**Background**

Warehouses, mills and dispatch offices still print delivery notes, labels and long lists on edge-perforated fanfold forms. They need cheap pages, all day, often beside a desk. We want a floor-standing line matrix printer in a closed cabinet that holds a full carton of blank forms. We expect to sell 1,500 a year.

**Goals**

- Print 132 columns at ten to the inch (335 mm) at 450 lines a minute or more in draft.
- Be quiet enough to sit near: aim for 60 dB(A) at 1 m with the lid shut.
- Let one person load forms and change the ribbon from a standing position. The lid lifts with 30 N at most and stays up by itself at 45 degrees or more.
- Be safe to run with the lid up, as operators do when they align forms (IEC 62368-1).

**Constraints**

- Forms: single-part, up to 0.1 mm thick and 432 mm wide, up to 305 mm between folds; 4 mm holes at 12.7 mm pitch. A full carton weighs up to 25 kg. Printed forms must refold by themselves.
- Ribbon: 25.4 mm wide, on the trade's 90 mm spools with a 20 mm bore.
- Size with the lid shut: 800 mm wide, 850 mm deep and 1,150 mm high at most. Mass without paper: 110 kg at most. One person must be able to roll it and park it.
- Supply: 100 to 240 V through an IEC 60320 C14 inlet. Data: USB and RS-232.
- Duty: eight hours a day at 10 to 35 °C, in paper dust.
- Works cost: €1,800 at most, with no more than €120,000 of tooling.

We build office and industrial machines. We have machining, sheet-metal, finishing and assembly departments, and regular suppliers of castings, forgings, pressings, mouldings, rubber, springs, extrusions, gears, electronics, wiring, glass and packaging.

---

## What the forms and the speed ask for

At 450 lines a minute and six dot rows a line, the machine must make 45 sweeps a second. I choose 50: a crank at 1,500 rpm gives two sweeps a turn, and 50 / 6 × 60 = 500 lines a minute.

The other load cases are 300 N of forms on the floor, a 100 N hand on the paper guide and 100 N on the platen. On an uneven floor two opposite casters can carry nearly everything. At an estimated 90 kg, with a full carton in front and as many printed forms behind, that is (90 + 2 × 25) / 2 = 70 kg each. A 60 kg caster would be overloaded, so I buy casters rated at 80 kg, with hard nylon wheels, the front pair braked.

## Two paper bays under one mechanism

Fresh forms stand behind the front door and printed forms fall behind the rear door, with a partition between. Each bay is about 340 mm deep at the floor, for a 305 mm fold. Two bays and two doors make the cabinet 737 mm deep. Paper rises through one deck slot, passes the platen, turns over a guide and drops through a second slot, where four bead chains knock it back into its folds.

## How many hammers, and how far they travel

| Hammers | Pitch | Stroke | Inertia force at 1,500 rpm | Result |
|---|---|---|---|---|
| 14 | 25 mm | 28 mm | about 1,060 N | Twice the force and twice the shots per hammer |
| **28** | **12.5 mm** | **14 mm** | **about 530 N** | **Covers 350 mm** |
| 56 | 6.25 mm | 7 mm | about 265 N | An 11.6 mm coil does not fit the pitch |

The forces assume the same moving mass, about 2.9 kg: 2.9 × 0.007 m × (157 rad/s)² × 1.06 for the rod's angle = 530 N. The stroke is 1.12 pitches, so neighbouring strips overlap.

## Keeping 530 N out of the cabinet

| Choice | Taken | Alternative | Why it loses |
|---|---|---|---|
| Shaking force | Equal counterweight | Soft mounts alone | 530 N is over half the machine's weight |
| Form loading | Eccentric platen | Bank that slides back | It moves a heavy carriage and disturbs the print gap |
| Output | Closed rear bay | Basket outside | It leaves a wide slot open to the room |
| Cabinet | Bent steel sheet | Moulded panels | Large moulds would use up the tooling budget |

Two eccentrics sit 180 degrees apart. Equal 115 mm rods point opposite ways, so bank and counterweight mirror each other at every crank angle. Both slide on the same two 12 mm shafts. A steel tie bar across the front of the bank's arms brings its centre of mass onto the line of the rods.

The 80 mm flywheel stores ½ × 0.0004 kg m² × 157² = 4.9 J, against 3.5 J in the sliding masses at mid-stroke. The speed therefore still swings by about 13% either way, ignoring the motor's rotor. A pickup on the flywheel's teeth times the shots.

## Firing the hammers

Magnets hold each spring hammer back, and a coil cancels the magnet to release it. The estimated spring rate is 28 N/mm, so a 0.35 mm pull stores ½ × 28 × 0.35² = 1.7 mJ. At 48 V and 4 mH the coil reaches 48 × 90 µs / 4 mH = 1.1 A, ignoring its resistance. Fourteen coils at most fire together, so a ruled line takes two sweeps.

The hammers come as four frets of seven, so one broken hammer costs a quarter of the set. A fan on the shuttle cover blows air over the coils.

## Holding a 0.28 mm gap

Tip to platen is 0.28 mm. Ribbon and mask lie in that gap, which leaves 0.13 mm between mask and platen for the paper. Two M4 set screws in the shuttle frame bear on pins in the base, at 0.7 mm a turn.

The platen is a 30 mm bar. With 100 N at mid-span it bends 100 × 473³ / (48 × 206,000 × 39,800) = 0.027 mm; a 20 mm bar would bend 0.14 mm, half the gap. Its journals lie 4 mm off centre, and a 60 degree turn of the lever opens the gap to about 2.3 mm. A sensor sees the raised lever, so that the controller can stop hammers and shuttle.

## Feeding paper and ribbon

Two bought tractors pull the paper up, with 3.8 mm pins at 12.7 mm pitch for its 4 mm holes. A 0.45 N m stepper through a 3:1 belt gives 1.35 / 0.0162 = 83 N at the pins at standstill, and less at speed. Each tractor slides outward far enough for 432 mm forms.

The ribbon crosses the tips at 2 degrees, which spreads wear over a band 350 × tan 2° = 12 mm high. Turning the spools over moves the band.

## A lid that shuts itself and stays up

Two gas springs give 2 × 135 N × 0.126 m = 34 N m shut and 2 × 100 N × 0.111 m = 22 N m at 55 degrees. The lid's weight is estimated at 41 and 16 N m. It therefore presses on its seal when shut and stays up when open. The lift at the front edge is 7 / 0.72 = 10 N.

## Materials and processes at 1,500 a year

| Pieces | Material | Process | What it asks of the shape |
|---|---|---|---|
| Cabinet, lid, doors | Steel DC01, 1.5 and 3 mm | Laser, bend, weld, powder coat | Open corners, laps for welds |
| Side plates, guides, guard | Steel DC01 | Laser, bend | Bush seats reamed |
| Base, shuttle frame | Aluminium A356 | Cast, mill | Draft, stock on datum faces |
| Rods | Aluminium A380 | Die-cast, bore | Cored eyes, draft |
| Bank body, arms | Aluminium 6061-T6 | Saw, mill | Straight section; bores in line |
| Counterweight, tie bar | Steel S235 | Saw, drill or mill | Stock bar sections |
| Platen, guide and support shafts | Hardened shaft steel | Saw, drill or turn ends | Holes in the soft core |
| Journals, eccentrics | Steel C45 | Turn, then mill or broach | Flats or keyways for torque |
| Flywheel | Steel 11SMnPb30 | Turn, hob, broach | Plain disc |
| Frets | Spring steel, 0.8 mm | Laser, ream | Rounded roots |
| Pole combs | Steel DC01 | Laser, grind, hard-chrome | Stock on the pole faces |
| Bezel, panel back | ABS V0 | Injection mould | Draft, even walls |
| Lever; ribbon hubs | PA6-GF30; acetal | Injection mould | Draft, cored bosses |
| Keys, cursor pad | Silicone | Mould | Thin return webs |
| Shuttle cover | ABS V0 | Thermoform | 5 degree draft, large radii |

The cost aim settles two of these. Laser and brake need no press tools for the cabinet, and the shuttle cover is thermoformed because one forming tool costs far less than an injection mould of that size.

Motors, tractors, belts, bearings, gas springs, casters, edge trim, power supply, fans, coils and magnets are bought.

## Building it from the inside out

1. Weld and coat the cabinet and lid; fit casters and linings.
2. Build the hammer bank, then the shuttle with its counterweight.
3. Fit ribbon motors, inlet guide and shuttle to the base, then side plates, platen, tractors, belts and the upper paper guide.
4. Set the platen gap, then fit cover and ribbon.
5. Lower the mechanism onto the deck on its four rubber mounts; fit the electrics.
6. Push the trim onto the lid's edges, then hang the lid and doors.

## Does it meet the brief?

| Target | Verdict |
|---|---|
| 335 mm print width | Met: 350 mm |
| 450 lines a minute | To be tested; 500 by the sweep count. Whether the hammers recover between dots at 157 × 0.007 = 1.1 m/s, and the paper steps within each turnaround, has to be worked out |
| Forms 432 mm wide | They pass, with 444 mm of path. Clean margins to be tested: a 400 mm mask would leave up to 16 + 7 = 23 mm of a margin bare, so the mask is 432 + 2 × 7 = 446 mm long, since it moves with the bank. Its ends swing out to 223 + 7 = 230 mm from the middle, where the ribbon posts stand, so they narrow to 26.8 mm and run between the posts' flanges, which are at least 28 mm apart; whether ends so thin stay flat and let the ribbon in behind them is to be tested |
| 305 mm folds | Met for room, about 340 mm; refolding to be tested |
| Forms 0.1 mm thick | Not shown: 0.13 mm between mask and platen leaves 0.03 mm, but the bank's bow (about 0.02 mm) and the play in the bushes (0.04 mm at the shafts, as much at the platen) can take more. A wider gap or closer bushes must be worked out, then tested |
| Ribbon and spools | Met for the 25.4 mm ribbon and 90 mm spools; the hubs' foot is 20 mm like the nominal bore, so its play needs a tolerance |
| Forms and ribbon handled standing | Met for the tractors and the ribbon, about 0.9 m above the floor; missed for the carton, which goes in at floor level, and for the forms' first edge, which is pushed up into the deck slot from the front bay. No shelf under the deck brings a carton to standing height: may the operator stoop for both? |
| 800 × 850 × 1,150 mm | Met: 688 × 738 × 1,029 mm over the lid's trim and the badge |
| 110 kg | Met by estimate: 90 kg |
| 25 kg carton; rolled and parked by one person | Carton met: 300 N in mid-bay stresses the 3 mm floor to 300 × 686 / 4 / (344 × 3² / 6) = 100 MPa at most, and DC01 yields at 140 MPa or more. Two casters have brakes. Rolling to be tested; at worst an estimated 70 kg stands on one 80 kg caster |
| Lid: 30 N, 45 degrees | 55 degrees met, with 22 N m against 16 N m; 10 N estimated, to be tested |
| 60 dB(A) | To be tested; foam, closed bays and rubber mounts serve it |
| Safe with the lid up | Missed as drawn, and to be tested once mended. There is no lid switch; a screwed cover and belt guard protect fingers, but the mask's thin edge moves in the open, 12 mm above the cover, and its ends swing 12 mm past the cover's sides. A clear hinged guard over the whole mask, ends included, with a switch that stops the shuttle and slots that let out the coils' cooling air, must be added. How its ends let the ribbon through to the spools but keep fingers out, and how it swings clear of the fan and the tractors, has to be worked out |
| Supply and data | Inlet and voltage range met by the bought parts' ratings. At 100 V the full 600 W takes 6 A before losses and power factor, so the 8 A fuse must be checked against both. Data to be tested: the rear wall has openings for USB and RS-232, but the controller board is drawn bare; its circuit and sockets must be designed |
| Eight hours a day, 10 to 35 °C, paper dust | To be tested; coil heat is an estimate. The fans have no filters and the sliding bushes no wipers, so protection from dust must be added |
| €1,800 and €120,000 | Not costed; both sums must be priced before release. Bent sheet, the thermoformed cover, repeated parts and bought tractors serve it |

Some weak spots stay open. Magnet force, hammer timing and the bank's bow (about 0.02 mm) are estimates that need a full calculation. The paper path and the ribbon's lead-in still need a trial build. The cast base and hobbed flywheel are dear pieces, and the platen's journals rely on a 20 mm press depth, whose grip and stress are still to be calculated. The lid's cut sheet edges could hurt a hand, so a push-on rubber trim, held with glue, covers them along both sides and at the front grip.

To the buyer: the model that follows still lacks the mask guard. That holds up its release: without the guard, the moving mask could hurt someone who works with the lid up.

design.py (build123d, millimetres) builds the pieces and their assembly, and ends with product, the parts list, where each made piece names the folder of its shop programs. Its other words: bodies: what moves as one, the first standing still; joins: how the copies of a body hold; joints: a tree, each at 0 in the pose drawn; stops: copies that meet at the end of a range; loops: pins that close a linkage; couples: gears, screws, belts and cables; rolls: how it runs on the floor; cables: drawn only; order: each copy with the way it comes from, and how far; show: about six seconds of the product at work; along: threaded on before the wire is fixed; bends: pressed aside as the other moves; limbs: a latch, tab or flap that bends as part of its piece; carries: the load of its use; yearly: how many are made in a year; spec: the ratings, loads, sizes and flows of such a product. Part 1 of 3:

FILE: design.py
"""Cabinet line matrix printer: 28 hammers on a balanced shuttle, in a sound-damped steel cabinet on casters."""
from math import asin, atan, copysign, cos, degrees, dist, radians, sin, sqrt, tan

from build123d import *


# Cabinet
WIDTH, DEPTH, HEIGHT = 686, 737, 1029
SHEET, PLATE, FOAM_T = 1.5, 3, 10
DOOR_H, DOOR_DEEP, DOOR_GAP = 700, 20, 4
SIDE_H, SIDE_DEEP = 711, 30
CASTER_H, WHEEL_D, WHEEL_W, TRAIL = 66, 50, 22, 20
CASTERS = [(x, y) for y in (-288, 288) for x in (-274, 274)]
FRONT, BACK = -DEPTH / 2, DEPTH / 2 - DOOR_DEEP - DOOR_GAP
SIDE_Z = CASTER_H + PLATE
DECK_Z = SIDE_Z + SIDE_H
DOOR_Z = SIDE_Z + (SIDE_H - DOOR_H) / 2
PIVOT_X, PIVOT_Y, PIN_D = WIDTH / 2 - 9, DOOR_DEEP / 2, 5
PIN_WIRE, PIN_KNURL = PIN_D - 0.1, PIN_D + 0.08
PIN_OUTLINE = [(0, -10), (2, -10), (PIN_WIRE / 2, -9.5), (PIN_WIRE / 2, -PLATE - 0.3), (PIN_KNURL / 2, -PLATE), (PIN_KNURL / 2, 0), (4, 0), (4, 1.1), (3.6, 1.5), (0, 1.5)]
CATCH_X, CATCH_RISE = WIDTH / 2 - 17, 200
DECK_W, RIM_H, WALL_H, SEAL_T = 672, 10, 86, 2
SEAL_L = DECK_W - 4 * SHEET
SEAL_SECTION = [(-2.5, -5), (-SHEET / 2, -5), (-SHEET / 2, 0), (SHEET / 2, 0), (SHEET / 2, -5), (2.5, -5), (2.5, SEAL_T), (-2.5, SEAL_T)]
PAPER_Y, EXIT_Y, EXIT_GAP, PARTITION_Y, SLOT_W = -30, 146, 40, 0, 444
CHAIN_L, CHAINS = 450, [(x, EXIT_Y + y) for x in (-130, 130) for y in (-70, 70)]  # they knock the falling forms back into their folds

# Lid, from its lower edge; window and panel are measured up the slope
LID_Z = DECK_Z + RIM_H + SEAL_T
APRON_H, NOSE_R, SLOPE, TOP_BACK = 93, 20, 26, 215
GRIP, TAIL_Z, LID_OPEN = 33.5, 83, 55
TRIM_T, TRIM_W = 1, 6  # rubber trim on the lid's cut edges
WINDOW_W, WINDOW_H, WINDOW_R, WINDOW_UP, PANE_LAP, PANE_T = 432, 160, 12, 225, 10, 3
BADGE_W, BADGE_H, BADGE_T, BADGE_X, BADGE_Z = 92, 40, 1, 258, 42
HINGE_Y, HINGE_Z = BACK + 4, DECK_Z + WALL_H + 2
STRUT_X, BRACKET_H, BRACKET_W, EYE_W, EYE_HOLE = 305, 26, 60, 10, 6.2
HINGE_XS, LEAF_T, LEAF_HOLE, LEAF_PITCH = [s * (STRUT_X + PLATE / 2) for s in (-1, 1)], 2, 14, 30  # over the gussets
STRUT_FOOT, STRUT_HEAD = (230, DECK_Z + SHEET + BRACKET_H), (30, HEIGHT - SHEET - BRACKET_H)
LID_HINGE = Pos(0, HINGE_Y, HINGE_Z)
STRUT_L = dist(STRUT_FOOT, STRUT_HEAD)
STRUT_OPEN = ((LID_HINGE * Rot(X=-LID_OPEN) * LID_HINGE.inverse() * Pos(0, *STRUT_HEAD)).position - Vector(0, *STRUT_FOOT)).length  # the springs' full length stops the lid
ON_SLOPE = Pos(0, FRONT, APRON_H) * Rot(SLOPE, 0, 0)
LID_LINE = [(BACK, TAIL_Z), (BACK, HEIGHT - LID_Z - BACK + TOP_BACK), (TOP_BACK, HEIGHT - LID_Z),  # rear slope
            (FRONT + (HEIGHT - LID_Z - APRON_H) / tan(radians(SLOPE)), HEIGHT - LID_Z), (FRONT, APRON_H), (FRONT, 0), (FRONT + GRIP, 0)]

# Control panel, from the lid's outer face
PANEL_UP, BEZEL_W, BEZEL_H, BEZEL_T, FASCIA_W, FASCIA_H, FASCIA_T = 92, 196, 60, 2.5, 180, 50, 0.5
CUTOUT_W, CUTOUT_H, KEY_DEEP, KEY_RISE, KEY_PLAY, BOARD_T = 186, 54, 6.5, 4.5, 0.3, 1.6
KEY_W, KEY_H, PAD_D, PAD_X = 14, 10, 30, -71
KEY_WEB, WEB_SPAN, SKIRT_T, PLUNGER_L, CURSOR = 0.5, 1.3, 1, 1.3, 10  # each plunger ends 0.2 above its 5 mm switch
KEYS = [Pos(x, -14) for x in (7, 28, 49)] + [Pos(-46, y) * Rot(Z=90) for y in (-9.5, 9.5)]
LCD_W, LCD_H, LCD_AT = 70, 18, (24, 9)
LCD_PINS = [(LCD_AT[0] + 35, LCD_AT[1] + (k - 2.5) * 2.54) for k in range(6)]
PANEL_BOARD, PANEL_PLUG, PANEL_SCREWS = (182, 50), (-28, -9), [(x, y) for x in (-85, -20, 72) for y in (-20, 20)]

# Electrics on the deck
INLET_X, FAN_X, PORT_Z, SUPPLY_AT = -250, 248, 44, (-111, 266)
EARTH_AT, BOND_AT, LID_BOND = (-250, 250), (-300, 170), (-260, 94)
FAN_HOLES = [(x, y) for x in (-25, 25) for y in (-25, 25)]
INLET_HOLES = [(0, -20), (0, 20)]
SUPPLY_HOLES = [(x, y) for x in (-75, 75) for y in (-25, 25)]
CONTROLLER, CONTROLLER_AT, STANDOFF_H = (200, 120), (110, 282), 12
CONTROLLER_HOLES = [(x, y) for x in (-95, 0, 95) for y in (-52, 52)]
USB_X, SERIAL_X = -70, 45
CAGE_W, CAGE_H, CAGE_Y, CAGE_T = 570, 80, 198, 1
CAGE_SCREWS = [(x, CAGE_Y - 10) for x in (-260, 0, 260)]
CAGE_PORT, PORT_D, SUPPLY_PLUG, BANK_PLUG = (130, 14), 25, (-93, -36), (-50, 40)
SHUTTLE_PLUG, ROW_PLUG = (-58, -47), (-37, -20)
MOTOR_PLUGS, SMALL_PLUGS = [(x, -47) for x in (-18, 14, 44, 74)], [(93, y) for y in (-24, -11, 3, 17, 33, -38)]

# Print mechanism, from the top of the base and the paper's plane
BASE_W, BASE_FRONT, BASE_BACK, BASE_H, BASE_T, BASE_WALL, CAST_DRAFT = 540, -290, 120, 30, 8, 7, 2
MOUNT_H, MOUNTS = 30, [(-245, -265), (245, -265), (-190, 95), (190, 95)]
BASE_Z = DECK_Z + SHEET + MOUNT_H + BASE_T
SLOT_Y, SLOT_MOUTH, SLOT_TAPER = 16, 28, 13
INLET_LINE, INLET_SCREWS, THIN = [(8.5, 29.5), (24, 0), (52, 0)], [(x, 44) for x in (-180, 0, 180)], 1
SENSOR_AT, SENSOR_H, EYE_REACH, SENSOR_PORT = (-150, -13), 6.5, 18, (-150, -30)
PRINT_Z, PLATEN_D, PLATEN_E, PLATEN_GAP, PLATEN_OPEN = 45, 30, 4, 0.28, 60
PLATEN_Y = PLATEN_D / 2 + PLATEN_E
SIDE_X, FOOT_HOLE, FOOT_YS = 240, 16, (10, 100)
JOURNAL_D, JOURNAL_IN, RUN_FIT, PRESS_FIT, FLAT = 10, 20, 0.04, 0.04, 4
JOURNAL_HOLE, END_HOLE = JOURNAL_IN + 3, 11
BUSH_D, BUSH_L, BUSH_FLANGE, END_PLAY, DISC_GAP = 14, 6, 2, 1, 0.8
BUSH_IN, BUSH_OUT = SIDE_X + PLATE - BUSH_L, SIDE_X + PLATE + BUSH_FLANGE
PLATEN_L, FLAT_FROM = 2 * BUSH_IN - END_PLAY, BUSH_L + BUSH_FLANGE + 0.2
LEVER_L, HUB_L, PEG_D, PEG_R, WASHER_T = 70, 16, 8, 22, 1.2
JOURNAL_OUT = BUSH_L + BUSH_FLANGE + DISC_GAP + HUB_L  # the lever's washer seats on it, which sets the disc spring
PIN_PITCH, FORM_W, TRACTOR_W = 12.7, 378, 28  # fanfold paper: holes of 4 at 12.7, 6.35 from the edge
FEED_Y, FEED_Z, SQUARE, SUPPORT_D, KNOB_X = 16.2, 90, 12, 12, 268
SUPPORT_Z, TRACTOR_X, SPROCKET_HALF, CLAMP_OUT = FEED_Z + 2 * PIN_PITCH, (FORM_W - PIN_PITCH) / 2, TRACTOR_W / 2 + 1.2, 5
BIG_D, SMALL_D, BELT_SPAN, PULLEY_X, SET_AT = 37.7, 12.2, 68.8, BUSH_OUT + 0.3, 12.3  # 2GT, 60 and 20 teeth, belt of 220
FEED_SHOULDER, FEED_ENDS = BUSH_IN - END_PLAY / 2, (-PULLEY_X - HUB_L, KNOB_X + HUB_L)
FEED_FLATS = [(FEED_ENDS[0], FEED_ENDS[0] + 8), (KNOB_X, FEED_ENDS[1])]
DRIVES = [(PLATEN_Y, PRINT_Z), (FEED_Y, FEED_Z)]
LEVER_SENSOR = Pos(0, *DRIVES[0]) * Rot(X=-PLATEN_OPEN) * Pos(0, -24, 12.5 + EYE_REACH)  # it sees the lifted lever from 2 mm
GUARD, GUARD_AT, GUARD_OFF, GUARD_SCREWS = (112, 122), (52, 68), 25, [(y, (PRINT_Z + FEED_Z) / 2) for y in (45, 78)]
NEMA_HOLES, NEMA_PILOT = [(x, y) for x in (-15.5, 15.5) for y in (-15.5, 15.5)], 22  # NEMA 17
GUIDE_T, GUIDE_FROM, GUIDE_TO, GUIDE_R, GUIDE_FALL, DROP_R = 1.5, 131.5, 215, 25, 35, 60
GUIDE_WEB, DROP_Y, LID_TOP = 123, 160, HEIGHT - SHEET - BASE_Z
LID_GUIDE, LID_GUIDE_R = [(-8, 154), (2, LID_TOP - THIN), (66, LID_TOP - THIN), (DROP_Y + 16, 108), (DROP_Y + 16, 50)], 40
ON_GUIDE = Pos(0, 2, GUIDE_TO) * Rot(-GUIDE_FALL, 0, 0)
GUIDE_SCREWS = [tuple((ON_GUIDE * Pos(0, s, -13)).position)[1:] for s in (70, 115)]
IRONER_T, IRONER_LEAN, IRONER_PRESS, IRONER_FREE, IRONER_SCREWS = 0.2, 11, 0.3, 2, [(x, SENSOR_AT[1]) for x in (-180, 0, 180)]
RIBBON_W, RIBBON_T, POST_D, POST_X, PACK_R, SPOOL_Y, SPOOL_H, SPOOL_BORE = 25.4, 0.1, 10, 229, 33, -258, 29, 20
POST_Y, SPOOL_X, SPOOL_Z = -PLATEN_GAP - POST_D / 2, 202, PRINT_Z - SPOOL_H / 2  # the ribbon clears the cover from an empty spool too
RIBBON_Z, SKEW = PRINT_Z + 3, 2
ON_RIBBON = Pos(Z=RIBBON_Z) * Rot(Y=SKEW)
POST_FLANGE, POST_STUD, POST_WAIST, POST_CONE, POST_SEAT, TOMMY_D, TOMMY_Z = 12, 10, 28, 6, 15, 4, 14
POST_RISES = [RIBBON_Z + 0.5 - s * round(POST_X * sin(radians(SKEW))) for s in (-1, 1)]
POSTS = [ON_RIBBON * Pos(s * POST_X, POST_Y, -rise) for s, rise in zip((-1, 1), POST_RISES)]
PACKS = [Pos(s * SPOOL_X, SPOOL_Y, RIBBON_Z - s * (POST_X + POST_D / 2) * sin(radians(SKEW))) for s in (-1, 1)]
SPOOL_CORE, SPOOL_PEG, HUB_SCREW_Z, HUB_BOSS = 34, 13.5, 13, 8.6
SPOOL_AT = [(s * SPOOL_X, SPOOL_Y) for s in (-1, 1)]
FOOT_SCREWS = [(s * (SIDE_X + FOOT_HOLE), y) for s in (-1, 1) for y in FOOT_YS]
COVER_W, COVER_FRONT, COVER_BACK, COVER_H, COVER_T, COVER_RIM, COVER_LIP = 436, -208, -5, 64, 2.1, 14, 2.5
COVER_SCREWS, BANK_FAN, AIR_HOLE, WIRE = [(x, COVER_FRONT - 8) for x in (-100, 100)], (0, -75), 56, 1.6

# Hammer bank
HAMMERS, PER_FRET, PITCH, HAMMER_L, HAMMER_W, PULL = 28, 7, 12.5, 17, 6.5, 0.35
TIP_D, TIP_L, FRET_T, ROOT_H, STRIP_T, MASK_T = 0.42, 1.4, 0.8, 12, 0.5, 0.05
SHIELD_T, SHIELD_TOP, FLARE, FLARE_L, SLOT_T, MASK_L, MASK_TOP, MASK_END = 0.6, 23, 30, 6, 0.4, 432, 31, 26.8  # the cocked tips lie 0.05 behind the bank cover's face
SEAT_Y, BANK_L, BANK_BACK, BANK_Z, LEDGE_Y, LEDGE_Z = -(PLATEN_GAP + TIP_L + FRET_T), 370, -33, 10, -15, 39
COMB_L, COMB_T, COMB_W, POLE_W, POLE_TIP, COIL_L, MAGNET_T, BANK_HOLE = 360, 2, 12, 7, 2.5, 7, 4, 8
HAMMER_SIDE = [(HAMMER_W / 2, -HAMMER_L), (1.8, -8.5), (3.5, -6), (3.5, 0), (1.5, 2)]  # the wide head carries the flux from pole to pole
FRET_W, SCREW_DROP = PER_FRET * PITCH, HAMMER_L + ROOT_H / 2
HAMMER_XS = [(k - (HAMMERS - 1) / 2) * PITCH for k in range(HAMMERS)]
FRET_XS = HAMMER_XS[PER_FRET // 2::PER_FRET]
FRET_HOLES, MASK_HOLES, DOWEL_HOLES = [[(u * PITCH, -SCREW_DROP) for u in row] for row in ((-2.5, 0, 2.5), (-1.25, 1.25), (-3.12, 3.12))]
FRET_SCREWS, MASK_SCREWS, FRET_PINS = [[(x + u, v) for x in FRET_XS for u, v in row] for row in (FRET_HOLES, MASK_HOLES, DOWEL_HOLES)]
DOWEL_D, DOWEL_IN = 3, 4.3
COMB_ZS = (LEDGE_Z, LEDGE_Z + COMB_T + MAGNET_T)
COMB_SETS = [PULL * (PRINT_Z - z - COMB_T) / HAMMER_L for z in COMB_ZS]  # each comb is set on a shim, to the slope of the cocked hammer
COMB_SCREWS = [(k * FRET_W, LEDGE_Y - COMB_W / 2) for k in range(-2, 3)]
ARM_SCREWS = [(-11, 21), (-26, 21)]
COIL_Z, COIL_PINS, PIN_Z = LEDGE_Z + COMB_T + MAGNET_T / 2, (-2.5, 2.5), 49.5
COIL_Y = LEDGE_Y + COMB_SETS[0]
DRIVER, DRIVER_Z, DRIVER_OFF = (360, 42), 35, 3
FLEX_X, FLEX_Y, FLEX_R, FLEX_Z, FLEX_W = -12, -41, 18, 41, 16
FLEX_PINS = [(FLEX_X + 2.54 * k, -14 + 1.27 * s) for s in (1, -1) for k in range(-3, 4)]
DRIVER_HOLES = [(k * PITCH, -3) for k in (-13, -4, 4, 13)]
DRIVER_Y = BANK_BACK - DRIVER_OFF

# Shuttle
THROW, ROD_L, ROD_T, CRANK_Y, RAIL_SPAN, RAIL_D, RAIL_L, RAIL_Z = 7, 115, 7, -94, 76, 12, 420, 25
RAIL_YS = (CRANK_Y - RAIL_SPAN / 2, CRANK_Y + RAIL_SPAN / 2)
BAR_H, ARM_T, SLEEVE_D, WRIST_D, WRIST_BORE, ROD_BUSH_D, ROD_BUSH_L = 30, 16, 16, 10, 9.98, 12, 12
ARM_X, ROD_REACH, ROD_LEAN = (BANK_L + ARM_T) / 2, sqrt(ROD_L**2 - THROW**2), degrees(asin(THROW / ROD_L))
CRANK_X = ARM_X - ROD_REACH
ARM_FROM, ARM_TO, ROD_WINDOW = -178, -4, (30, ROD_BUSH_L + 1, 5.5)
TIE_T, TIE_SCREWS = 12, [(s * ARM_X, RAIL_Z + z) for s in (-1, 1) for z in (-8, 8)]  # the tie bar brings the bank's centre of mass onto the line of the rods
WEIGHT_L, WEIGHT_W, WEIGHT_H, POCKET_L = 120, 100, 35, 24  # as heavy as the bank with its arms and tie bar, and on the same line
WEIGHT_PIN = (WEIGHT_L - POCKET_L) / 2
WEIGHT_X = CRANK_X - ROD_REACH - WEIGHT_PIN
SHAFT_D, KEY, MOTOR_PILOT, STACK_Z, COLLAR_D, COLLAR_T, SHEAVE_L = 8, 2, 22, 14, 28, 2.5, 10.5
BEARING_D, BEARING_OD, SHEAVE_D, ROD_BORE = 25, 37, 25.01, 36.98  # bearing 6805 C3 on a k5 seat, in an N7 bore with retaining compound
ROD_ZS = (STACK_Z + COLLAR_T + ROD_T / 2, STACK_Z + 2 * SHEAVE_L - COLLAR_T - ROD_T / 2)
FLY_Z, FLY_T, FLY_TEETH = STACK_Z + 2 * SHEAVE_L, 14, 78  # module 1
INDEX_D, INDEX_X = 5, FLY_TEETH / 2 + 1.25  # the missing tooth tells the crank's angle
FRAME_L, FRAME_FROM, FRAME_TO, FRAME_T, SADDLE_X, SADDLE_Z = 352, CRANK_Y - 64, CRANK_Y + 50, 8, 164, 23
SADDLES, CLAMP_SCREWS = [[(x, CRANK_Y + s * (RAIL_SPAN / 2 - inward)) for x in (-SADDLE_X, SADDLE_X) for s in (-1, 1)] for inward in (6, 12)]
CLAMP_W, CLAMP_T, CLAMP_L = 16, 8, RAIL_SPAN + 12
FRAME_SCREWS = [(-SADDLE_X, FRAME_FROM + 8), (SADDLE_X, FRAME_FROM + 8), (0, CRANK_Y - 23)]
GAP_PINS, GAP_PIN_D, GAP_HOLE = [(x, FRAME_FROM + 12) for x in (-140, 140)], 6, 8  # a set screw bears on each pin: 0.7 of platen gap a turn
MOTOR_SCREWS, PICKUP_AT = [(CRANK_X + x, CRANK_Y + y) for x in (-16, 16) for y in (-16, 16)], (CRANK_X, CRANK_Y - 54)
BLOCK_AT, LEAD_PORT, LEAD_HOLE = (13, FLEX_Y - 2 * FLEX_R + 6), (30, -72), 14

PITCHES = {3: 0.5, 4: 0.7, 5: 0.8, 6: 1}
ADD, CUT = Mode.ADD, Mode.SUBTRACT


def block(xs, ys, zs, mode=ADD):
    with Locations((sum(xs) / 2, sum(ys) / 2, sum(zs) / 2)):
        Box(*(abs(b - a) for a, b in (xs, ys, zs)), mode=mode)


def rounds(d, span, points=((0, 0),), axis="Z", mode=ADD):
    """Cylinders along an axis; points give the two other coordinates, in the order x, y, z."""
    plane = {"X": Plane.YZ, "Y": Plane.XZ, "Z": Plane.XY}[axis].offset(sum(span) / (-2 if axis == "Y" else 2))
    with Locations(*[plane.location * Pos(*p) for p in points]):
        Cylinder(d / 2, abs(span[1] - span[0]), mode=mode)


def holes(d, span, points=((0, 0),), axis="Z"):
    rounds(d, span, points, axis, CUT)


def tapped(d, span, points=((0, 0),), axis="Z"):
    """Blind threads from span[0] to span[1], with the core hole two pitches deeper."""
    holes(d, span, points, axis)
    holes(d - PITCHES[d], (span[0], span[1] + copysign(2 * PITCHES[d], span[1] - span[0])), points, axis)


def slab(w, h, r, span, places=(Pos(),), taper=0, mode=ADD):
    """Rounded rectangles, extruded from span[0] to span[1] along each place's z."""
    with BuildSketch() as outline:
        RectangleRounded(w, h, r)
    for place in places:
        extrude(place * Pos(Z=span[0]) * Rot(X=180 * (span[1] < span[0])) * outline.sketch, abs(span[1] - span[0]), taper=taper, mode=mode)


def turned(points, mode=ADD):
    """Revolves an outline of (radius, z) about z."""
    with BuildSketch(Plane.XZ) as outline:
        Polygon(*points, align=None)
    revolve(outline.sketch, Axis.Z, mode=mode)

def folded(points, t, plane, length, radii=None):
    """Bent sheet that lies to the left of a line, extruded both ways; inside radii are one thickness unless given."""
    line = [Vector(p) for p in points]
    ways = [(b - a).normalized() for a, b in zip(line, line[1:])]
    ends = [(line[0], ways[0])]
    for corner, u, v, r in zip(line[1:], ways, ways[1:], radii or [t] * len(line)):
        setback = (r + t * (u.cross(v).Z > 0)) * tan(radians(u.get_angle(v)) / 2)
        ends += [(corner - u * setback, u), (corner + v * setback, v)]
    ends.append((line[-1], ways[-1]))
    faces = [[p + Vector(-u.Y, u.X) * side for p, u in ends] for side in (0, t)]
    with BuildSketch(plane) as outline:
        with BuildLine():
            for face in faces:
                for k, pair in enumerate(zip(face, face[1:])):
                    TangentArc(*pair, tangent=ends[k][1]) if k % 2 else Line(*pair)
            for k in (0, -1):
                Line(faces[0][k], faces[1][k])
        make_face()
    extrude(outline.sketch, length / 2, both=True)


def pan(w, h, deep, relief=0, back=None):
    """A tray with four flanges and open corners."""
    folded([(-h / 2, deep), (-h / 2, 0), (h / 2, 0), (h / 2, back or deep)], SHEET, Plane.YZ, w - 4 * SHEET)
    folded([(-w / 2, deep), (-w / 2, 0), (w / 2, 0), (w / 2, deep)], SHEET, Plane.XZ, h - 4 * SHEET - 2 * relief)


def shifted(points, by):
    return [(x + by[0], y + by[1]) for x, y in points]


def both_sides(side):
    return side + [(-x, y) for x, y in reversed(side)]


def leaf_holes(z):
    return [(x + u, z) for x in HINGE_XS for u in (-LEAF_PITCH / 2, LEAF_PITCH / 2)]

# ---- Cabinet
def make_floor():
    with BuildPart() as floor:
        folded([(-BACK, 25), (-BACK, 0), (BACK, 0), (BACK, 25)], PLATE, Plane.YZ, WIDTH - 2 * SIDE_DEEP - 4)
        slab(WIDTH - 2 * PLATE, 2 * BACK - 4 * PLATE, 2, (0, PLATE))
        holes(11, (0, PLATE), CASTERS)
        slab(8, 120, 3, (0, PLATE), [Pos(s * x, -140) for s in (-1, 1) for x in (250, 270, 290)], mode=CUT)  # air inlets
    return floor.part


def make_side_panel():
    with BuildPart() as side:
        pan(2 * BACK, SIDE_H, SIDE_DEEP, relief=2)
        holes(4.5, (BACK - SHEET, BACK), [(CATCH_RISE, WIDTH / 2 - CATCH_X)], "X")
    return side.part


def make_partition():
    with BuildPart() as partition:
        folded([(25, SIDE_H), (0, SIDE_H), (0, 0), (25, 0)], SHEET, Plane.YZ, WIDTH - 2 * SIDE_DEEP - 4)
    return partition.part


def make_deck():
    through, wall = (0, SHEET), (BACK - SHEET, BACK)
    on_wall = Pos(0, BACK, 0) * Rot(90, 0, 0)
    with BuildPart() as deck:
        pan(DECK_W, 2 * BACK, RIM_H, back=WALL_H)
        slab(SLOT_W, SLOT_MOUTH - 4, 5, through, [Pos(0, PAPER_Y + SLOT_Y)], mode=CUT)
        slab(SLOT_W, EXIT_GAP, 5, through, [Pos(0, EXIT_Y)], mode=CUT)
        holes(6.6, through, shifted(MOUNTS, (0, PAPER_Y)))
        holes(4.5, through, shifted(SUPPLY_HOLES, SUPPLY_AT))
        holes(4.2, through, shifted(CONTROLLER_HOLES, CONTROLLER_AT))
        holes(5.4, through, CAGE_SCREWS)
        holes(4, through, [EARTH_AT, BOND_AT, *CHAINS])
        holes(5.4, wall, leaf_holes(HINGE_Z - DECK_Z - LEAF_HOLE), "Y")
        holes(4.2, wall, shifted(INLET_HOLES, (INLET_X, PORT_Z)), "Y")
        holes(5.2, wall, shifted(FAN_HOLES, (FAN_X, PORT_Z)), "Y")
        slab(48.4, 28.4, 1, through, [on_wall * Pos(INLET_X, PORT_Z)], mode=CUT)  # IEC 60320 C14 module
        slab(15, 14, 1, through, [on_wall * Pos(CONTROLLER_AT[0] + USB_X, 19)], mode=CUT)  # USB type B
        slab(34, 15, 1, through, [on_wall * Pos(CONTROLLER_AT[0] + SERIAL_X, 20)], mode=CUT)  # 9-pin D-sub
        for k in range(-3, 4):
            slab(5, 54 - 2.5 * k * k, 2, through, [on_wall * Pos(FAN_X + 7.5 * k, PORT_Z)], mode=CUT)
    return deck.part


def make_exit_guide():  # the rear wall of the paper's way down
    with BuildPart() as guide:
        folded([(11, 100), (0, 60), (0, 0), (13, 0)], SHEET, Plane.YZ, SLOT_W)
    return guide.part


def make_door():
    with BuildPart() as door:
        pan(WIDTH, DOOR_H, DOOR_DEEP)
        holes(PIN_D + 0.3, (-DOOR_H / 2, DOOR_H / 2), [(PIVOT_X, PIVOT_Y)], "Y")
        slab(140, 24, 4, (0, SHEET), [Pos(-240, DOOR_H / 2, DOOR_DEEP) * Rot(X=90)], mode=CUT)  # finger hold in the top edge
    return door.part


def make_hinge_plate():
    with BuildPart() as plate:
        slab(26, 54, 4, (0, PLATE), [Pos(7, 20)])
        holes(PIN_D, (0, PLATE))
    return plate.part


def make_gusset():  # braces the hinge and carries the foot of the gas spring
    wall, y = BACK - SHEET, STRUT_FOOT[0]
    with BuildPart() as gusset:
        with BuildSketch(Plane.YZ):
            Polygon((y - 30, SHEET), (wall - 3, SHEET), (wall, SHEET + 3), (wall, WALL_H - 4), (wall - 18, WALL_H - 4), (y - 12, BRACKET_H + 14), align=None)
        extrude(amount=PLATE)
        holes(EYE_HOLE, (0, PLATE), [(y, SHEET + BRACKET_H)], "X")
    return gusset.part


def make_hinge_pin():  # knurled under the head
    with BuildPart() as pin:
        turned(PIN_OUTLINE)
    return pin.part


def make_panel_foam():
    with BuildPart() as foam:
        slab(620, 640, 5, (0, FOAM_T))
    return foam.part


def make_lid_seal():
    with BuildPart() as seal:
        with BuildSketch(Plane.YZ):
            Polygon(*SEAL_SECTION, align=None)
        extrude(amount=SEAL_L / 2, both=True)
    return seal.part


def make_card_cage():
    depth = BACK - SHEET - 1 - CAGE_Y
    with BuildPart() as cage:
        folded([(depth, CAGE_H), (0, CAGE_H), (0, CAGE_T), (-18, CAGE_T)], CAGE_T, Plane.YZ, CAGE_W - 4 * CAGE_T)
        folded([(CAGE_W / 2, 0), (CAGE_W / 2, CAGE_H), (-CAGE_W / 2, CAGE_H), (-CAGE_W / 2, 0)], CAGE_T, Plane.XZ.offset(-depth / 2 - CAGE_T), depth - 2 * CAGE_T)
        holes(4.5, (0, CAGE_T), shifted(CAGE_SCREWS, (0, -CAGE_Y)))
        holes(PORT_D, (0, CAGE_T), [CAGE_PORT], "Y")
        block((CAGE_PORT[0] - PORT_D / 2, CAGE_PORT[0] + PORT_D / 2), (-18, CAGE_T), (0, CAGE_PORT[1]), CUT)  # open below, so that the cage lifts off the harness
        slab(4, 50, 1.5, (0, CAGE_T), [Pos(x, CAGE_T, CAGE_H / 2) * Rot(90, 0, 0) for x in range(-200, 1, 10)], mode=CUT)
    return cage.part


# ---- Lid and control panel
def make_lid_skin():
    with BuildPart() as skin:
        folded(LID_LINE, SHEET, Plane.YZ, WIDTH, [SHEET, SHEET, SHEET, NOSE_R, SHEET])
        slab(WINDOW_W, WINDOW_H, WINDOW_R, (-SHEET, 0), [ON_SLOPE * Pos(0, WINDOW_UP)], mode=CUT)
        slab(CUTOUT_W, CUTOUT_H, 2, (-SHEET, 0), [ON_SLOPE * Pos(0, PANEL_UP)], mode=CUT)
        holes(5.4, (BACK - SHEET, BACK), leaf_holes(HINGE_Z - LID_Z + LEAF_HOLE), "Y")
        holes(4, (BACK - SHEET, BACK), [LID_BOND], "Y")
    return skin.part


def make_lid_end():
    with BuildPart() as end:
        with BuildSketch() as outline:
            Polygon((BACK, 0), *LID_LINE[1:-1], align=None)
            fillet(outline.vertices().sort_by_distance(LID_LINE[4])[0], NOSE_R + SHEET)
            fillet([outline.vertices().sort_by_distance(p)[0] for p in ((BACK, 0), *LID_LINE[1:4], LID_LINE[5])], 2 * SHEET)
            offset(amount=-SHEET)
        extrude(amount=SHEET)
    return end.part


def make_window():
    with BuildPart() as window:
        slab(WINDOW_W + 2 * PANE_LAP, WINDOW_H + 2 * PANE_LAP, WINDOW_R, (0, PANE_T))
    return window.part


def make_badge():
    with BuildPart() as badge:
        slab(BADGE_W, BADGE_H, 2, (0, BADGE_T))
    return badge.part


def make_lid_foam():
    with BuildPart() as foam:
        slab(560, 145, 5, (0, FOAM_T))
    return foam.part


def make_lid_guide():  # turns the paper's leading edge over the paper guide and down
    with BuildPart() as guide:
        folded(LID_GUIDE, THIN, Plane.YZ, SLOT_W, [LID_GUIDE_R] * 3)
    return guide.part


def make_strut_bracket():
    with BuildPart() as bracket:
        folded([(0, BRACKET_H + 12), (0, 0), (25, 0)], PLATE, Plane.XZ, BRACKET_W)
        with BuildSketch(Plane.YZ) as outline:
            Polygon(*both_sides([(BRACKET_W / 2, 0), (BRACKET_W / 2, 10), (8, BRACKET_H + 11)]), align=None)
            fillet(outline.vertices().group_by(Axis.Y)[-1], 8)
        extrude(amount=25, mode=Mode.INTERSECT)
        holes(EYE_HOLE, (0, PLATE), [(0, BRACKET_H)], "X")
    return bracket.part


def panel_openings(span):
    slab(KEY_W + 2 * KEY_PLAY, KEY_H + 2 * KEY_PLAY, 2 + KEY_PLAY, span, KEYS, mode=CUT)
    slab(LCD_W, LCD_H, 1, span, [Pos(*LCD_AT)], mode=CUT)
    holes(PAD_D + 2 * KEY_PLAY, span, [(PAD_X, 0)])


def make_bezel():
    with BuildPart() as bezel:
        slab(BEZEL_W, BEZEL_H, 3, (0, BEZEL_T), taper=2)
        slab(CUTOUT_W - 0.4, CUTOUT_H - 0.4, 2, (0, -1.4))
        slab(CUTOUT_W - 3, CUTOUT_H - 3, 0.7, (0, -1.4), mode=CUT)
        with Locations(*[(*p, -KEY_DEEP / 2) for p in PANEL_SCREWS]):
            Cone(2.9, 3, KEY_DEEP)
            Cone(1.22, 1.13, KEY_DEEP + 1.6, mode=CUT)
        panel_openings((0, BEZEL_T))
    return bezel.part


def make_fascia():
    with BuildPart() as fascia:
        slab(FASCIA_W, FASCIA_H, 1.5, (0, FASCIA_T))
        panel_openings((0, FASCIA_T))
    return fascia.part


def plungers(points):
    with Locations(*[(*p, -PLUNGER_L / 2) for p in points]):
        Cone(1.6, 1.8, PLUNGER_L)


def make_key():
    w, h = KEY_W + 2 * WEB_SPAN, KEY_H + 2 * WEB_SPAN
    with BuildPart() as key:
        slab(KEY_W, KEY_H, 2, (0, KEY_RISE), taper=1)
        fillet(key.edges().group_by(Axis.Z)[-1], 0.8)
        slab(w + 2 * SKIRT_T, h + 2 * SKIRT_T, 3, (0, -KEY_DEEP))  # the skirt stands on the board, its thin web returns the key
        slab(w, h, 2, (-KEY_DEEP, -KEY_WEB), taper=0.5, mode=CUT)
        plungers([(0, 0)])
    return key.part


def make_cursor_pad():
    """A ring and a middle button, each on its own thin web."""
    r, skirt, ears = PAD_D / 2, PAD_D / 2 + WEB_SPAN, shifted(PANEL_SCREWS[:2], (-PAD_X, 0))
    with BuildPart() as pad:
        turned([(0, -KEY_WEB), (skirt - 0.1, -KEY_WEB), (skirt, -KEY_DEEP), (skirt + SKIRT_T, -KEY_DEEP), (skirt + SKIRT_T, 0), (r, 0), (r - 0.1, KEY_RISE - 0.8), (r - 1, KEY_RISE),
                (7.5, KEY_RISE - 0.6), (7.2, 0), (5.7, 0), (5.5, KEY_RISE), (0, KEY_RISE)])
        plungers([(0, 0), (-CURSOR, 0), (CURSOR, 0), (0, -CURSOR), (0, CURSOR)])
        with BuildSketch(Plane.XY.offset(-KEY_DEEP)):  # two ears on the bezel's bosses keep the plungers over their switches
            for x, y in ears:
                SlotCenterPoint((x / 2, y / 2), (x, y), 9)
            Circle(skirt + SKIRT_T / 2, mode=CUT)
        extrude(amount=SKIRT_T)
        holes(6.1, (-KEY_DEEP, 0), ears)
    return pad.part


def make_panel_back():
    floor, seat = -22, -KEY_DEEP - BOARD_T
    with BuildPart() as back:
        slab(BEZEL_W + 4, BEZEL_H + 4, 5, (-SHEET, floor), taper=2)
        slab(BEZEL_W, BEZEL_H, 3, (-SHEET, floor + 2), taper=2, mode=CUT)
        with Locations(*[(*p, floor) for p in PANEL_SCREWS]):
            Cone(5.2, 4.8, seat - floor, align=(Align.CENTER, Align.CENTER, Align.MIN))
            Cone(3.5, 3.1, seat - floor - 2, align=(Align.CENTER, Align.CENTER, Align.MIN), mode=CUT)
        holes(3.2, (floor, seat), PANEL_SCREWS)
        holes(14, (floor, floor + 2), [PANEL_PLUG])
    return back.part


def bare_board(size, screws, pins=()):
    with BuildPart() as board:
        block((-size[0] / 2, size[0] / 2), (-size[1] / 2, size[1] / 2), (0, BOARD_T))
        holes(3.2, (0, BOARD_T), screws)
        if pins:
            holes(1, (0, BOARD_T), pins)
    return board.part


def make_panel_board():
    return bare_board(PANEL_BOARD, PANEL_SCREWS, LCD_PINS)


def make_controller_board():
    return bare_board(CONTROLLER, CONTROLLER_HOLES + [(SERIAL_X + x, 50.9) for x in (-12.5, 12.5)])  # 9-pin D-sub


def make_driver_board():
    return bare_board(DRIVER, DRIVER_HOLES, [(x + u, PIN_Z - DRIVER_Z) for x in HAMMER_XS for u in COIL_PINS] + FLEX_PINS)


# ---- Base and paper path
def make_base(stock=0, machined=True):
    middle, length = Pos(0, (BASE_FRONT + BASE_BACK) / 2), BASE_BACK - BASE_FRONT
    top = (-BASE_T, 0)
    with BuildPart() as base:
        slab(BASE_W, length, 16, (stock, -BASE_H), [middle], CAST_DRAFT)
        slab(BASE_W - 2 * BASE_WALL, length - 2 * BASE_WALL, 10, (-BASE_H, -BASE_T), [middle], CAST_DRAFT, CUT)
        slab(SLOT_W + 4 * BASE_WALL, SLOT_MOUTH + 2 * BASE_WALL, 16, (-BASE_T, -BASE_H), [Pos(0, SLOT_Y)], CAST_DRAFT)  # paper chute
        fillet(base.edges().group_by(Axis.Z)[-2], 3)
        slab(SLOT_W + 2 * BASE_WALL, SLOT_MOUTH, 10, (-BASE_H, stock), [Pos(0, SLOT_Y)], SLOT_TAPER, CUT)
        with Locations((CRANK_X, CRANK_Y, -BASE_T / 2)):  # room for the shuttle motor
            Cone(34.5, 33.9, 2 * BASE_T, mode=CUT)
        if machined:
            holes(NEMA_PILOT + 0.5, top, SPOOL_AT)
            holes(3.4, top, [p for spool in SPOOL_AT for p in shifted(NEMA_HOLES, spool)])
            holes(6.6, top, MOUNTS)
            holes(GAP_PIN_D - 0.02, top, GAP_PINS)
            holes(LEAD_HOLE, top, [LEAD_PORT, SENSOR_PORT])
            with Locations(*POSTS):
                Cylinder(POST_SEAT / 2, 2, align=(Align.CENTER, Align.CENTER, Align.MIN), mode=CUT)
                Cylinder(3, 2 * POST_STUD, mode=CUT)
            holes(5, top, FRAME_SCREWS + FOOT_SCREWS)
            holes(4, top, IRONER_SCREWS + INLET_SCREWS + COVER_SCREWS + [SENSOR_AT])
    return base.part


def make_side_plate(side):
    """side is 1 for the right plate, which stops the lever, and -1 for the left one, which carries the motors."""
    through = (0, PLATE)
    with BuildPart() as plate:
        folded([(0, 175), (0, 0), (26, 0)], PLATE, Plane.XZ, 240)
        with BuildSketch(Plane.YZ) as outline:
            Polygon((-5, 0), (115, 0), (115, 132), (56, 174), (36, 174), (-5, 128), align=None)
            fillet(outline.vertices().filter_by_position(Axis.Y, 1, 175), 8)
        extrude(amount=26, mode=Mode.INTERSECT)
        holes(5.5, through, [(FOOT_HOLE, y) for y in FOOT_YS])
        holes(BUSH_D, through, DRIVES, "X")
        holes(5.5, through, [(FEED_Y, SUPPORT_Z)], "X")
        holes(4.5, through, GUIDE_SCREWS, "X")
        if side > 0:
            play = degrees(0.2 / PEG_R)
            with BuildSketch(Plane.YZ):
                with BuildLine(mode=Mode.PRIVATE) as sweep_of_peg:
                    CenterArc(DRIVES[0], PEG_R, play - PLATEN_OPEN, PLATEN_OPEN - 2 * play)
                SlotArc(sweep_of_peg.edge(), PEG_D + 0.4)
            extrude(amount=PLATE, both=True, mode=CUT)
            holes(4, through, [tuple(LEVER_SENSOR.position)[1:]], "X")
        else:
            holes(7.1, through, GUARD_SCREWS, "X")
            with BuildSketch(Plane.YZ):  # slots: each motor slides 3 inward to take its belt, and 1 outward to tighten it
                with Locations(*shifted(DRIVES, (BELT_SPAN - 1, 0))):
                    SlotCenterToCenter(4, NEMA_PILOT + 1)
                    with Locations(*NEMA_HOLES):
                        SlotCenterToCenter(4, 3.4)
            extrude(amount=PLATE, mode=CUT)
            mirror(about=Plane.YZ, mode=Mode.REPLACE)
    return plate.part


def make_belt_guard():
    with BuildPart() as guard:
        pan(*GUARD, GUARD_OFF + SHEET - PLATE - 1)
        holes(4.5, (0, SHEET), [(z - GUARD_AT[1], GUARD_AT[0] - y) for y, z in GUARD_SCREWS])
    return guard.part


def make_platen():
    with BuildPart() as platen:
        rounds(PLATEN_D, (0, PLATEN_L))
        for span in ((0, JOURNAL_HOLE), (PLATEN_L - JOURNAL_HOLE, PLATEN_L)):
            holes(JOURNAL_D, span, [(0, -PLATEN_E)])
    return platen.part

def make_journal():
    press, run = (JOURNAL_D + PRESS_FIT) / 2, (JOURNAL_D - RUN_FIT) / 2
    with BuildPart() as journal:
        turned([(0, -JOURNAL_IN), (press - 0.5, -JOURNAL_IN), (press, 0.5 - JOURNAL_IN), (press, 0), (run, 0), (run, JOURNAL_OUT - 0.5), (run - 0.5, JOURNAL_OUT), (0, JOURNAL_OUT)])
        block((FLAT, 6), (-6, 6), (FLAT_FROM, JOURNAL_OUT), CUT)
        tapped(5, (JOURNAL_OUT, JOURNAL_OUT - END_HOLE))
    return journal.part


def d_bore(d, flat, span, taper=0):
    with BuildSketch(Plane.XY.offset(span[0])) as outline:
        Circle(d / 2)
        split(bisect_by=Plane.YZ.offset(flat), keep=Keep.BOTTOM)
    extrude(outline.sketch, span[1] - span[0], taper=taper, mode=CUT)

def make_lever():
    with BuildPart() as lever:
        with BuildSketch() as outline:
            Polygon((-7, -PEG_R - 7), (7, -PEG_R - 7), (12, 0), (7, LEVER_L + 7), (-7, LEVER_L + 7), (-12, 0), align=None)
            fillet(outline.vertices(), 6)
        extrude(amount=3)
        turned([(0, 3), (8, 3), (7.7, HUB_L), (0, HUB_L)])
        slab(2.4, LEVER_L - 10, 1, (3, 9), [Pos(0, LEVER_L / 2)], 1)
        slab(3.2, 26, 1.4, (3, 21), [Pos(0, LEVER_L - 9)], 1)  # finger paddle
        with Locations((0, -PEG_R, -3)):
            Cone(PEG_D / 2 - 0.06, PEG_D / 2, 6)
        with Locations((0, -PEG_R, -0.5)):
            Cone(1.6, 1.8, 7, mode=CUT)
        d_bore(JOURNAL_D + 0.35, FLAT + 0.2, (0, HUB_L), 0.6)
    return lever.part


def make_drive_shaft():
    with BuildPart() as shaft:
        block((-SQUARE / 2, SQUARE / 2), (-SQUARE / 2, SQUARE / 2), (-FEED_SHOULDER, FEED_SHOULDER))
        rounds(JOURNAL_D - RUN_FIT, FEED_ENDS)
        chamfer(shaft.faces().sort_by(Axis.Z)[0].edges() + shaft.faces().sort_by(Axis.Z)[-1].edges(), 0.5)
        for span in FEED_FLATS:
            block((FLAT, 6), (-6, 6), span, CUT)
    return shaft.part


def make_support_shaft():
    with BuildPart() as shaft:
        rounds(SUPPORT_D, (-SIDE_X, SIDE_X))
        for s in (-1, 1):
            tapped(5, (s * SIDE_X, s * (SIDE_X - END_HOLE)))
    return shaft.part


def make_paper_guide():
    knee = GUIDE_TO - (DROP_Y - 2) * tan(radians(GUIDE_FALL))
    with BuildPart() as guide:
        folded([(DROP_Y, -20), (DROP_Y, knee), (2, GUIDE_TO), (2, GUIDE_FROM), (10, GUIDE_FROM)], GUIDE_T, Plane.YZ, SLOT_W, [DROP_R, GUIDE_R, GUIDE_T])
        folded([(SIDE_X, -22), (SIDE_X, 0), (-SIDE_X, 0), (-SIDE_X, -22)], GUIDE_T, Plane(ON_GUIDE * Pos(0, 93, 0) * Rot(90, 0, 0)), 72)
        holes(5.4, (-SIDE_X, SIDE_X), GUIDE_SCREWS, "X")
        for s in (-1, 1):
            for a, b in ((3, GUIDE_WEB - 3), (GUIDE_WEB + 3, 205)):
                slab(b - a, 11, 2, (-GUIDE_T, 0), [Pos(s * (a + b) / 2, 2, GUIDE_FROM + 12) * Rot(90, 0, 0)], mode=CUT)
    return guide.part


def make_inlet_guide():
    """Leads the paper from the chute to the front of the platen. It is matt black, so the paper sensor sees nothing on it."""
    with BuildPart() as guide:
        folded(INLET_LINE, THIN, Plane.YZ, SLOT_W)
        holes(4.5, (0, THIN), INLET_SCREWS)
    return guide.part


def make_ironer():
    """Free, it stands IRONER_FREE degrees further toward the platen, and so presses the paper with 4 N."""
    lean = radians(IRONER_LEAN)
    reach = PLATEN_D / 2 - IRONER_PRESS
    y, z = PLATEN_D / 2 - reach * cos(lean), PRINT_Z - reach * sin(lean)  # where it bears on the platen
    with BuildPart() as ironer:
        folded([(-20, 0), (y + z * tan(lean), 0), (y - tan(lean), z + 1)], IRONER_T, Plane.YZ, 432, [1])
        holes(4.5, (0, IRONER_T), IRONER_SCREWS + [SENSOR_AT])
        slab(8, 5, 1, (-2, 2), [Pos(SENSOR_AT[0], y + z * tan(lean), 0) * Rot(X=90 + IRONER_LEAN) * Pos(0, 5)], mode=CUT)  # the paper sensor's window
    return ironer.part


def post_heights(rise):
    """The waist's two ends and the top; the lower flange stays under the platen's belly."""
    return min(rise - POST_WAIST / 2, PRINT_Z - 6), rise + POST_WAIST / 2, rise + POST_WAIST / 2 + 1 + POST_CONE


def make_ribbon_post(rise):
    r, flange, (low, high, top) = POST_D / 2, POST_FLANGE / 2, post_heights(rise)
    with BuildPart() as post:
        turned([(0, -POST_STUD), (2.3, -POST_STUD), (3, 0.7 - POST_STUD), (3, -2), (2.2, -2), (2.2, 0), (flange, 0), (flange, low), (r, low), (r, high),
                (flange, high), (flange, top - POST_CONE), (flange - POST_CONE / 2, top), (0, top)])
        holes(TOMMY_D, (-flange, flange), [(0, TOMMY_Z)], "X")  # a bar in this hole tightens it
    return post.part


def latch_windows():
    """The mould's core reaches each latch through the flange."""
    with BuildPart() as windows:
        slab(6, 5, 0.5, (SPOOL_Z - 2.5, SPOOL_Z + SPOOL_H + 0.8), [Pos(0, s * 11.7) for s in (-1, 1)], 0.6)
    return windows.part


def make_ribbon_hub(screw_hole=3):
    r, top = SPOOL_BORE / 2, SPOOL_Z + SPOOL_H
    with BuildPart() as hub:
        turned([(2.9, 3), (4.8, 3), (5.2, SPOOL_Z - 2.5), (22, SPOOL_Z - 2.5), (22, SPOOL_Z), (r, SPOOL_Z), (r - 0.35, top + 0.8), (r - 0.8, top + 3.8),
                (r - 2, top + 3.8), (r - 2.35, SPOOL_Z), (3, SPOOL_Z), (2.8, 19), (0, 19), (0, 9), (2.8, 9)])
        slab(2.7, 2 * r + 2, 0.5, (top + 3.8, top - 12), [Pos(s * 4.4, 0) for s in (-1, 1)], 1, CUT)  # the slits leave two latch fingers
        add(latch_windows(), mode=CUT)
        with BuildSketch(Plane.YZ):
            Polygon((r - 1, top - 0.7), (r + 0.45, top + 0.8), (r - 1, top + 3.6), align=None)
            mirror(about=Plane.YZ)
        extrude(amount=2, both=True)
        with Locations((SPOOL_PEG, 0, SPOOL_Z + 2)):
            Cone(1.5, 1.4, 4)
        slab(HUB_BOSS - 3.2, 6.6, 1, (SPOOL_Z - 2.5, 9), [Pos((HUB_BOSS + 3.2) / 2, 0)], 0.6)
        slab(2.6, 2.8, 0.6, (SPOOL_Z, HUB_SCREW_Z + 3.5), [Pos(5.8, 0)], 0.6, CUT)  # cores out the screw's boss
        d_bore(5.25, 2.15, (9, 19), 0.55)  # through: the set screw holds the hub at its spool's height
        holes(screw_hole, (0, HUB_BOSS), [(0, HUB_SCREW_Z)], "X")
    return hub.part


def cover_shape(inset):
    """The hood with its rim; it runs on past the rear edge, where the fan's air leaves over the coils."""
    length = 2 * (COVER_BACK - COVER_FRONT)
    with BuildPart() as shape:
        slab(COVER_W - 2 * inset, length - 2 * inset, 24 - inset, (0, COVER_H - inset), [Pos(0, COVER_BACK)], 5)
        fillet(shape.edges().group_by(Axis.Z)[-1], 10 - inset)
        block((-COVER_W / 2 - COVER_RIM, COVER_W / 2 + COVER_RIM), (COVER_FRONT - COVER_RIM, COVER_BACK + length / 2 + COVER_RIM), (-10, COVER_T - inset))
        fillet([e for w in shape.faces().filter_by(Axis.Z).sort_by(Axis.Z)[1].inner_wires() for e in w.edges()], 1 + inset)
    return shape.part


def make_shuttle_cover():
    with BuildPart() as cover:
        add(cover_shape(0))
        add(cover_shape(COVER_T), mode=CUT)
        block((-COVER_W / 2 - COVER_LIP, COVER_W / 2 + COVER_LIP), (COVER_FRONT - COVER_RIM, COVER_BACK), (0, COVER_H), Mode.INTERSECT)  # trimmed close, to clear the ribbon posts
        holes(4.5, (0, COVER_T), COVER_SCREWS)
        holes(5.2, (COVER_H - COVER_T, COVER_H), shifted(FAN_HOLES, BANK_FAN))
        holes(AIR_HOLE, (COVER_H - COVER_T, COVER_H), [BANK_FAN])
    return cover.part


# ---- Shuttle
def make_shuttle_frame(stock=0, machined=True):
    with BuildPart() as frame:
        slab(FRAME_L, FRAME_TO - FRAME_FROM, 6, (-stock, FRAME_T), [Pos(0, (FRAME_FROM + FRAME_TO) / 2)], CAST_DRAFT)
        slab(18, 28, 4, (FRAME_T, SADDLE_Z), [Pos(*p) for p in SADDLES], CAST_DRAFT)
        with Locations((*PICKUP_AT, FRAME_T)):
            Cone(7, 6, FLY_Z - FRAME_T, align=(Align.CENTER, Align.CENTER, Align.MIN))
        fillet([e for w in frame.faces().filter_by(Axis.Z).sort_by(Axis.Z)[1].inner_wires() for e in w.edges()], 1.5)
        if machined:
            holes(RAIL_D, (-FRAME_L / 2, FRAME_L / 2), [(RAIL_YS[1], RAIL_Z)], "X")
            block((-FRAME_L / 2, FRAME_L / 2), (RAIL_YS[0] - 9, RAIL_YS[0] + 7), (RAIL_Z - RAIL_D / 2, RAIL_Z), CUT)  # on this flat the front shaft finds the bushes' pitch
            tapped(5, (SADDLE_Z, SADDLE_Z - END_HOLE), CLAMP_SCREWS)
            holes(6, (0, FRAME_T), FRAME_SCREWS)
            holes(GAP_HOLE, (0, FRAME_T), GAP_PINS)
            holes(4, (FRAME_FROM, GAP_PINS[0][1]), [(x, FRAME_T / 2) for x, _ in GAP_PINS], "Y")
            holes(4, (0, FRAME_T), [BLOCK_AT])
            holes(LEAD_HOLE, (0, FRAME_T), [LEAD_PORT])
            holes(MOTOR_PILOT, (0, FRAME_T), [(CRANK_X, CRANK_Y)])
            holes(4.5, (0, FRAME_T), MOTOR_SCREWS)
            tapped(4, (FLY_Z, FLY_Z - END_HOLE), [PICKUP_AT])
    return frame.part


def make_guide_shaft():
    with BuildPart() as shaft:
        rounds(RAIL_D, (-RAIL_L / 2, RAIL_L / 2))
        chamfer(shaft.edges().filter_by(GeomType.CIRCLE), 0.5)
    return shaft.part


def make_shaft_clamp():
    with BuildPart() as clamp:
        block((-CLAMP_W / 2, CLAMP_W / 2), (-CLAMP_L / 2, CLAMP_L / 2), (0, CLAMP_T))
        holes(5.5, (0, CLAMP_T), [(0, y - CRANK_Y) for _, y in CLAMP_SCREWS[:2]])
    return clamp.part


def keyed_bore(length):
    holes(SHAFT_D, (0, length))
    block((0, SHAFT_D / 2 + KEY / 2), (-KEY / 2, KEY / 2), (0, length), CUT)  # DIN 6885


def make_eccentric():
    r = SHEAVE_D / 2
    with BuildPart() as sheave:
        turned([(0, 0), (COLLAR_D / 2, 0), (COLLAR_D / 2, COLLAR_T), (r, COLLAR_T), (r, SHEAVE_L - 0.4), (r - 0.4, SHEAVE_L), (0, SHEAVE_L)])
    with BuildPart() as eccentric:
        add(Pos(0, THROW) * sheave.part)
        keyed_bore(SHEAVE_L)
    return eccentric.part


def make_flywheel():
    r = FLY_TEETH / 2
    with BuildPart() as wheel:
        with BuildSketch():
            Circle(r + 1)
            with PolarLocations(r, FLY_TEETH, 180 / FLY_TEETH):  # timing teeth for the pickup
                Polygon((-1.25, -0.35), (1.2, -1.28), (1.2, 1.28), (-1.25, 0.35), align=None, mode=CUT)
        extrude(amount=FLY_T)
        holes(INDEX_D, (0, FLY_T), [(INDEX_X, 0)])
        keyed_bore(FLY_T)
    return wheel.part


def make_rod(stock=0):
    eyes = ((0, ROD_BORE, ROD_T), (ROD_L, ROD_BUSH_D, ROD_BUSH_L))
    with BuildPart() as rod:
        for x, d, t in eyes:
            with BuildSketch():
                with Locations((x, 0)):
                    Circle(round(d) / 2 + 4)
            extrude(amount=t / 2, both=True, taper=2)
        with BuildSketch():
            Polygon((15, -8), (ROD_L, -6), (ROD_L, 6), (15, 8), align=None)
        extrude(amount=2, both=True, taper=3)
        block((-BEARING_OD / 2 - 4, -BEARING_OD / 2 - 2), (-4, 4), (-1, 1))  # land for the gate
        for x, d, t in eyes:
            with Locations((x, 0)):
                Cone(d / 2 - stock - t / 40, d / 2 - stock, t, mode=CUT) if stock else Cylinder(d / 2, t, mode=CUT)
    return rod.part


def make_counterweight():
    through, upright = (-WEIGHT_L / 2, WEIGHT_L / 2), (-BAR_H / 2, WEIGHT_H - BAR_H / 2)
    with BuildPart() as weight:
        block(through, (-WEIGHT_W / 2, WEIGHT_W / 2), upright)
        holes(SLEEVE_D, through, [(y - CRANK_Y, 0) for y in RAIL_YS], "X")
        slab(*ROD_WINDOW, (WEIGHT_L / 2 - POCKET_L, WEIGHT_L / 2), [Plane.YZ.location * Pos(0, ROD_ZS[1] - RAIL_Z)], mode=CUT)
        holes(WRIST_BORE, upright, [(WEIGHT_PIN, 0)])
    return weight.part


def make_bank_arm():
    through = (-ARM_T / 2, ARM_T / 2)
    with BuildPart() as arm:
        block(through, (ARM_FROM, ARM_TO), (RAIL_Z - BAR_H / 2, RAIL_Z + BAR_H / 2))
        holes(SLEEVE_D, through, [(y, RAIL_Z) for y in RAIL_YS], "X")
        holes(5.5, through, ARM_SCREWS, "X")
        slab(*ROD_WINDOW, through, [Plane.YZ.location * Pos(CRANK_Y, ROD_ZS[0])], mode=CUT)
        holes(WRIST_BORE, (0, 2 * RAIL_Z), [(0, CRANK_Y)])
        tapped(5, (ARM_FROM, ARM_FROM + END_HOLE), [(0, z) for _, z in TIE_SCREWS[:2]], "Y")
    return arm.part
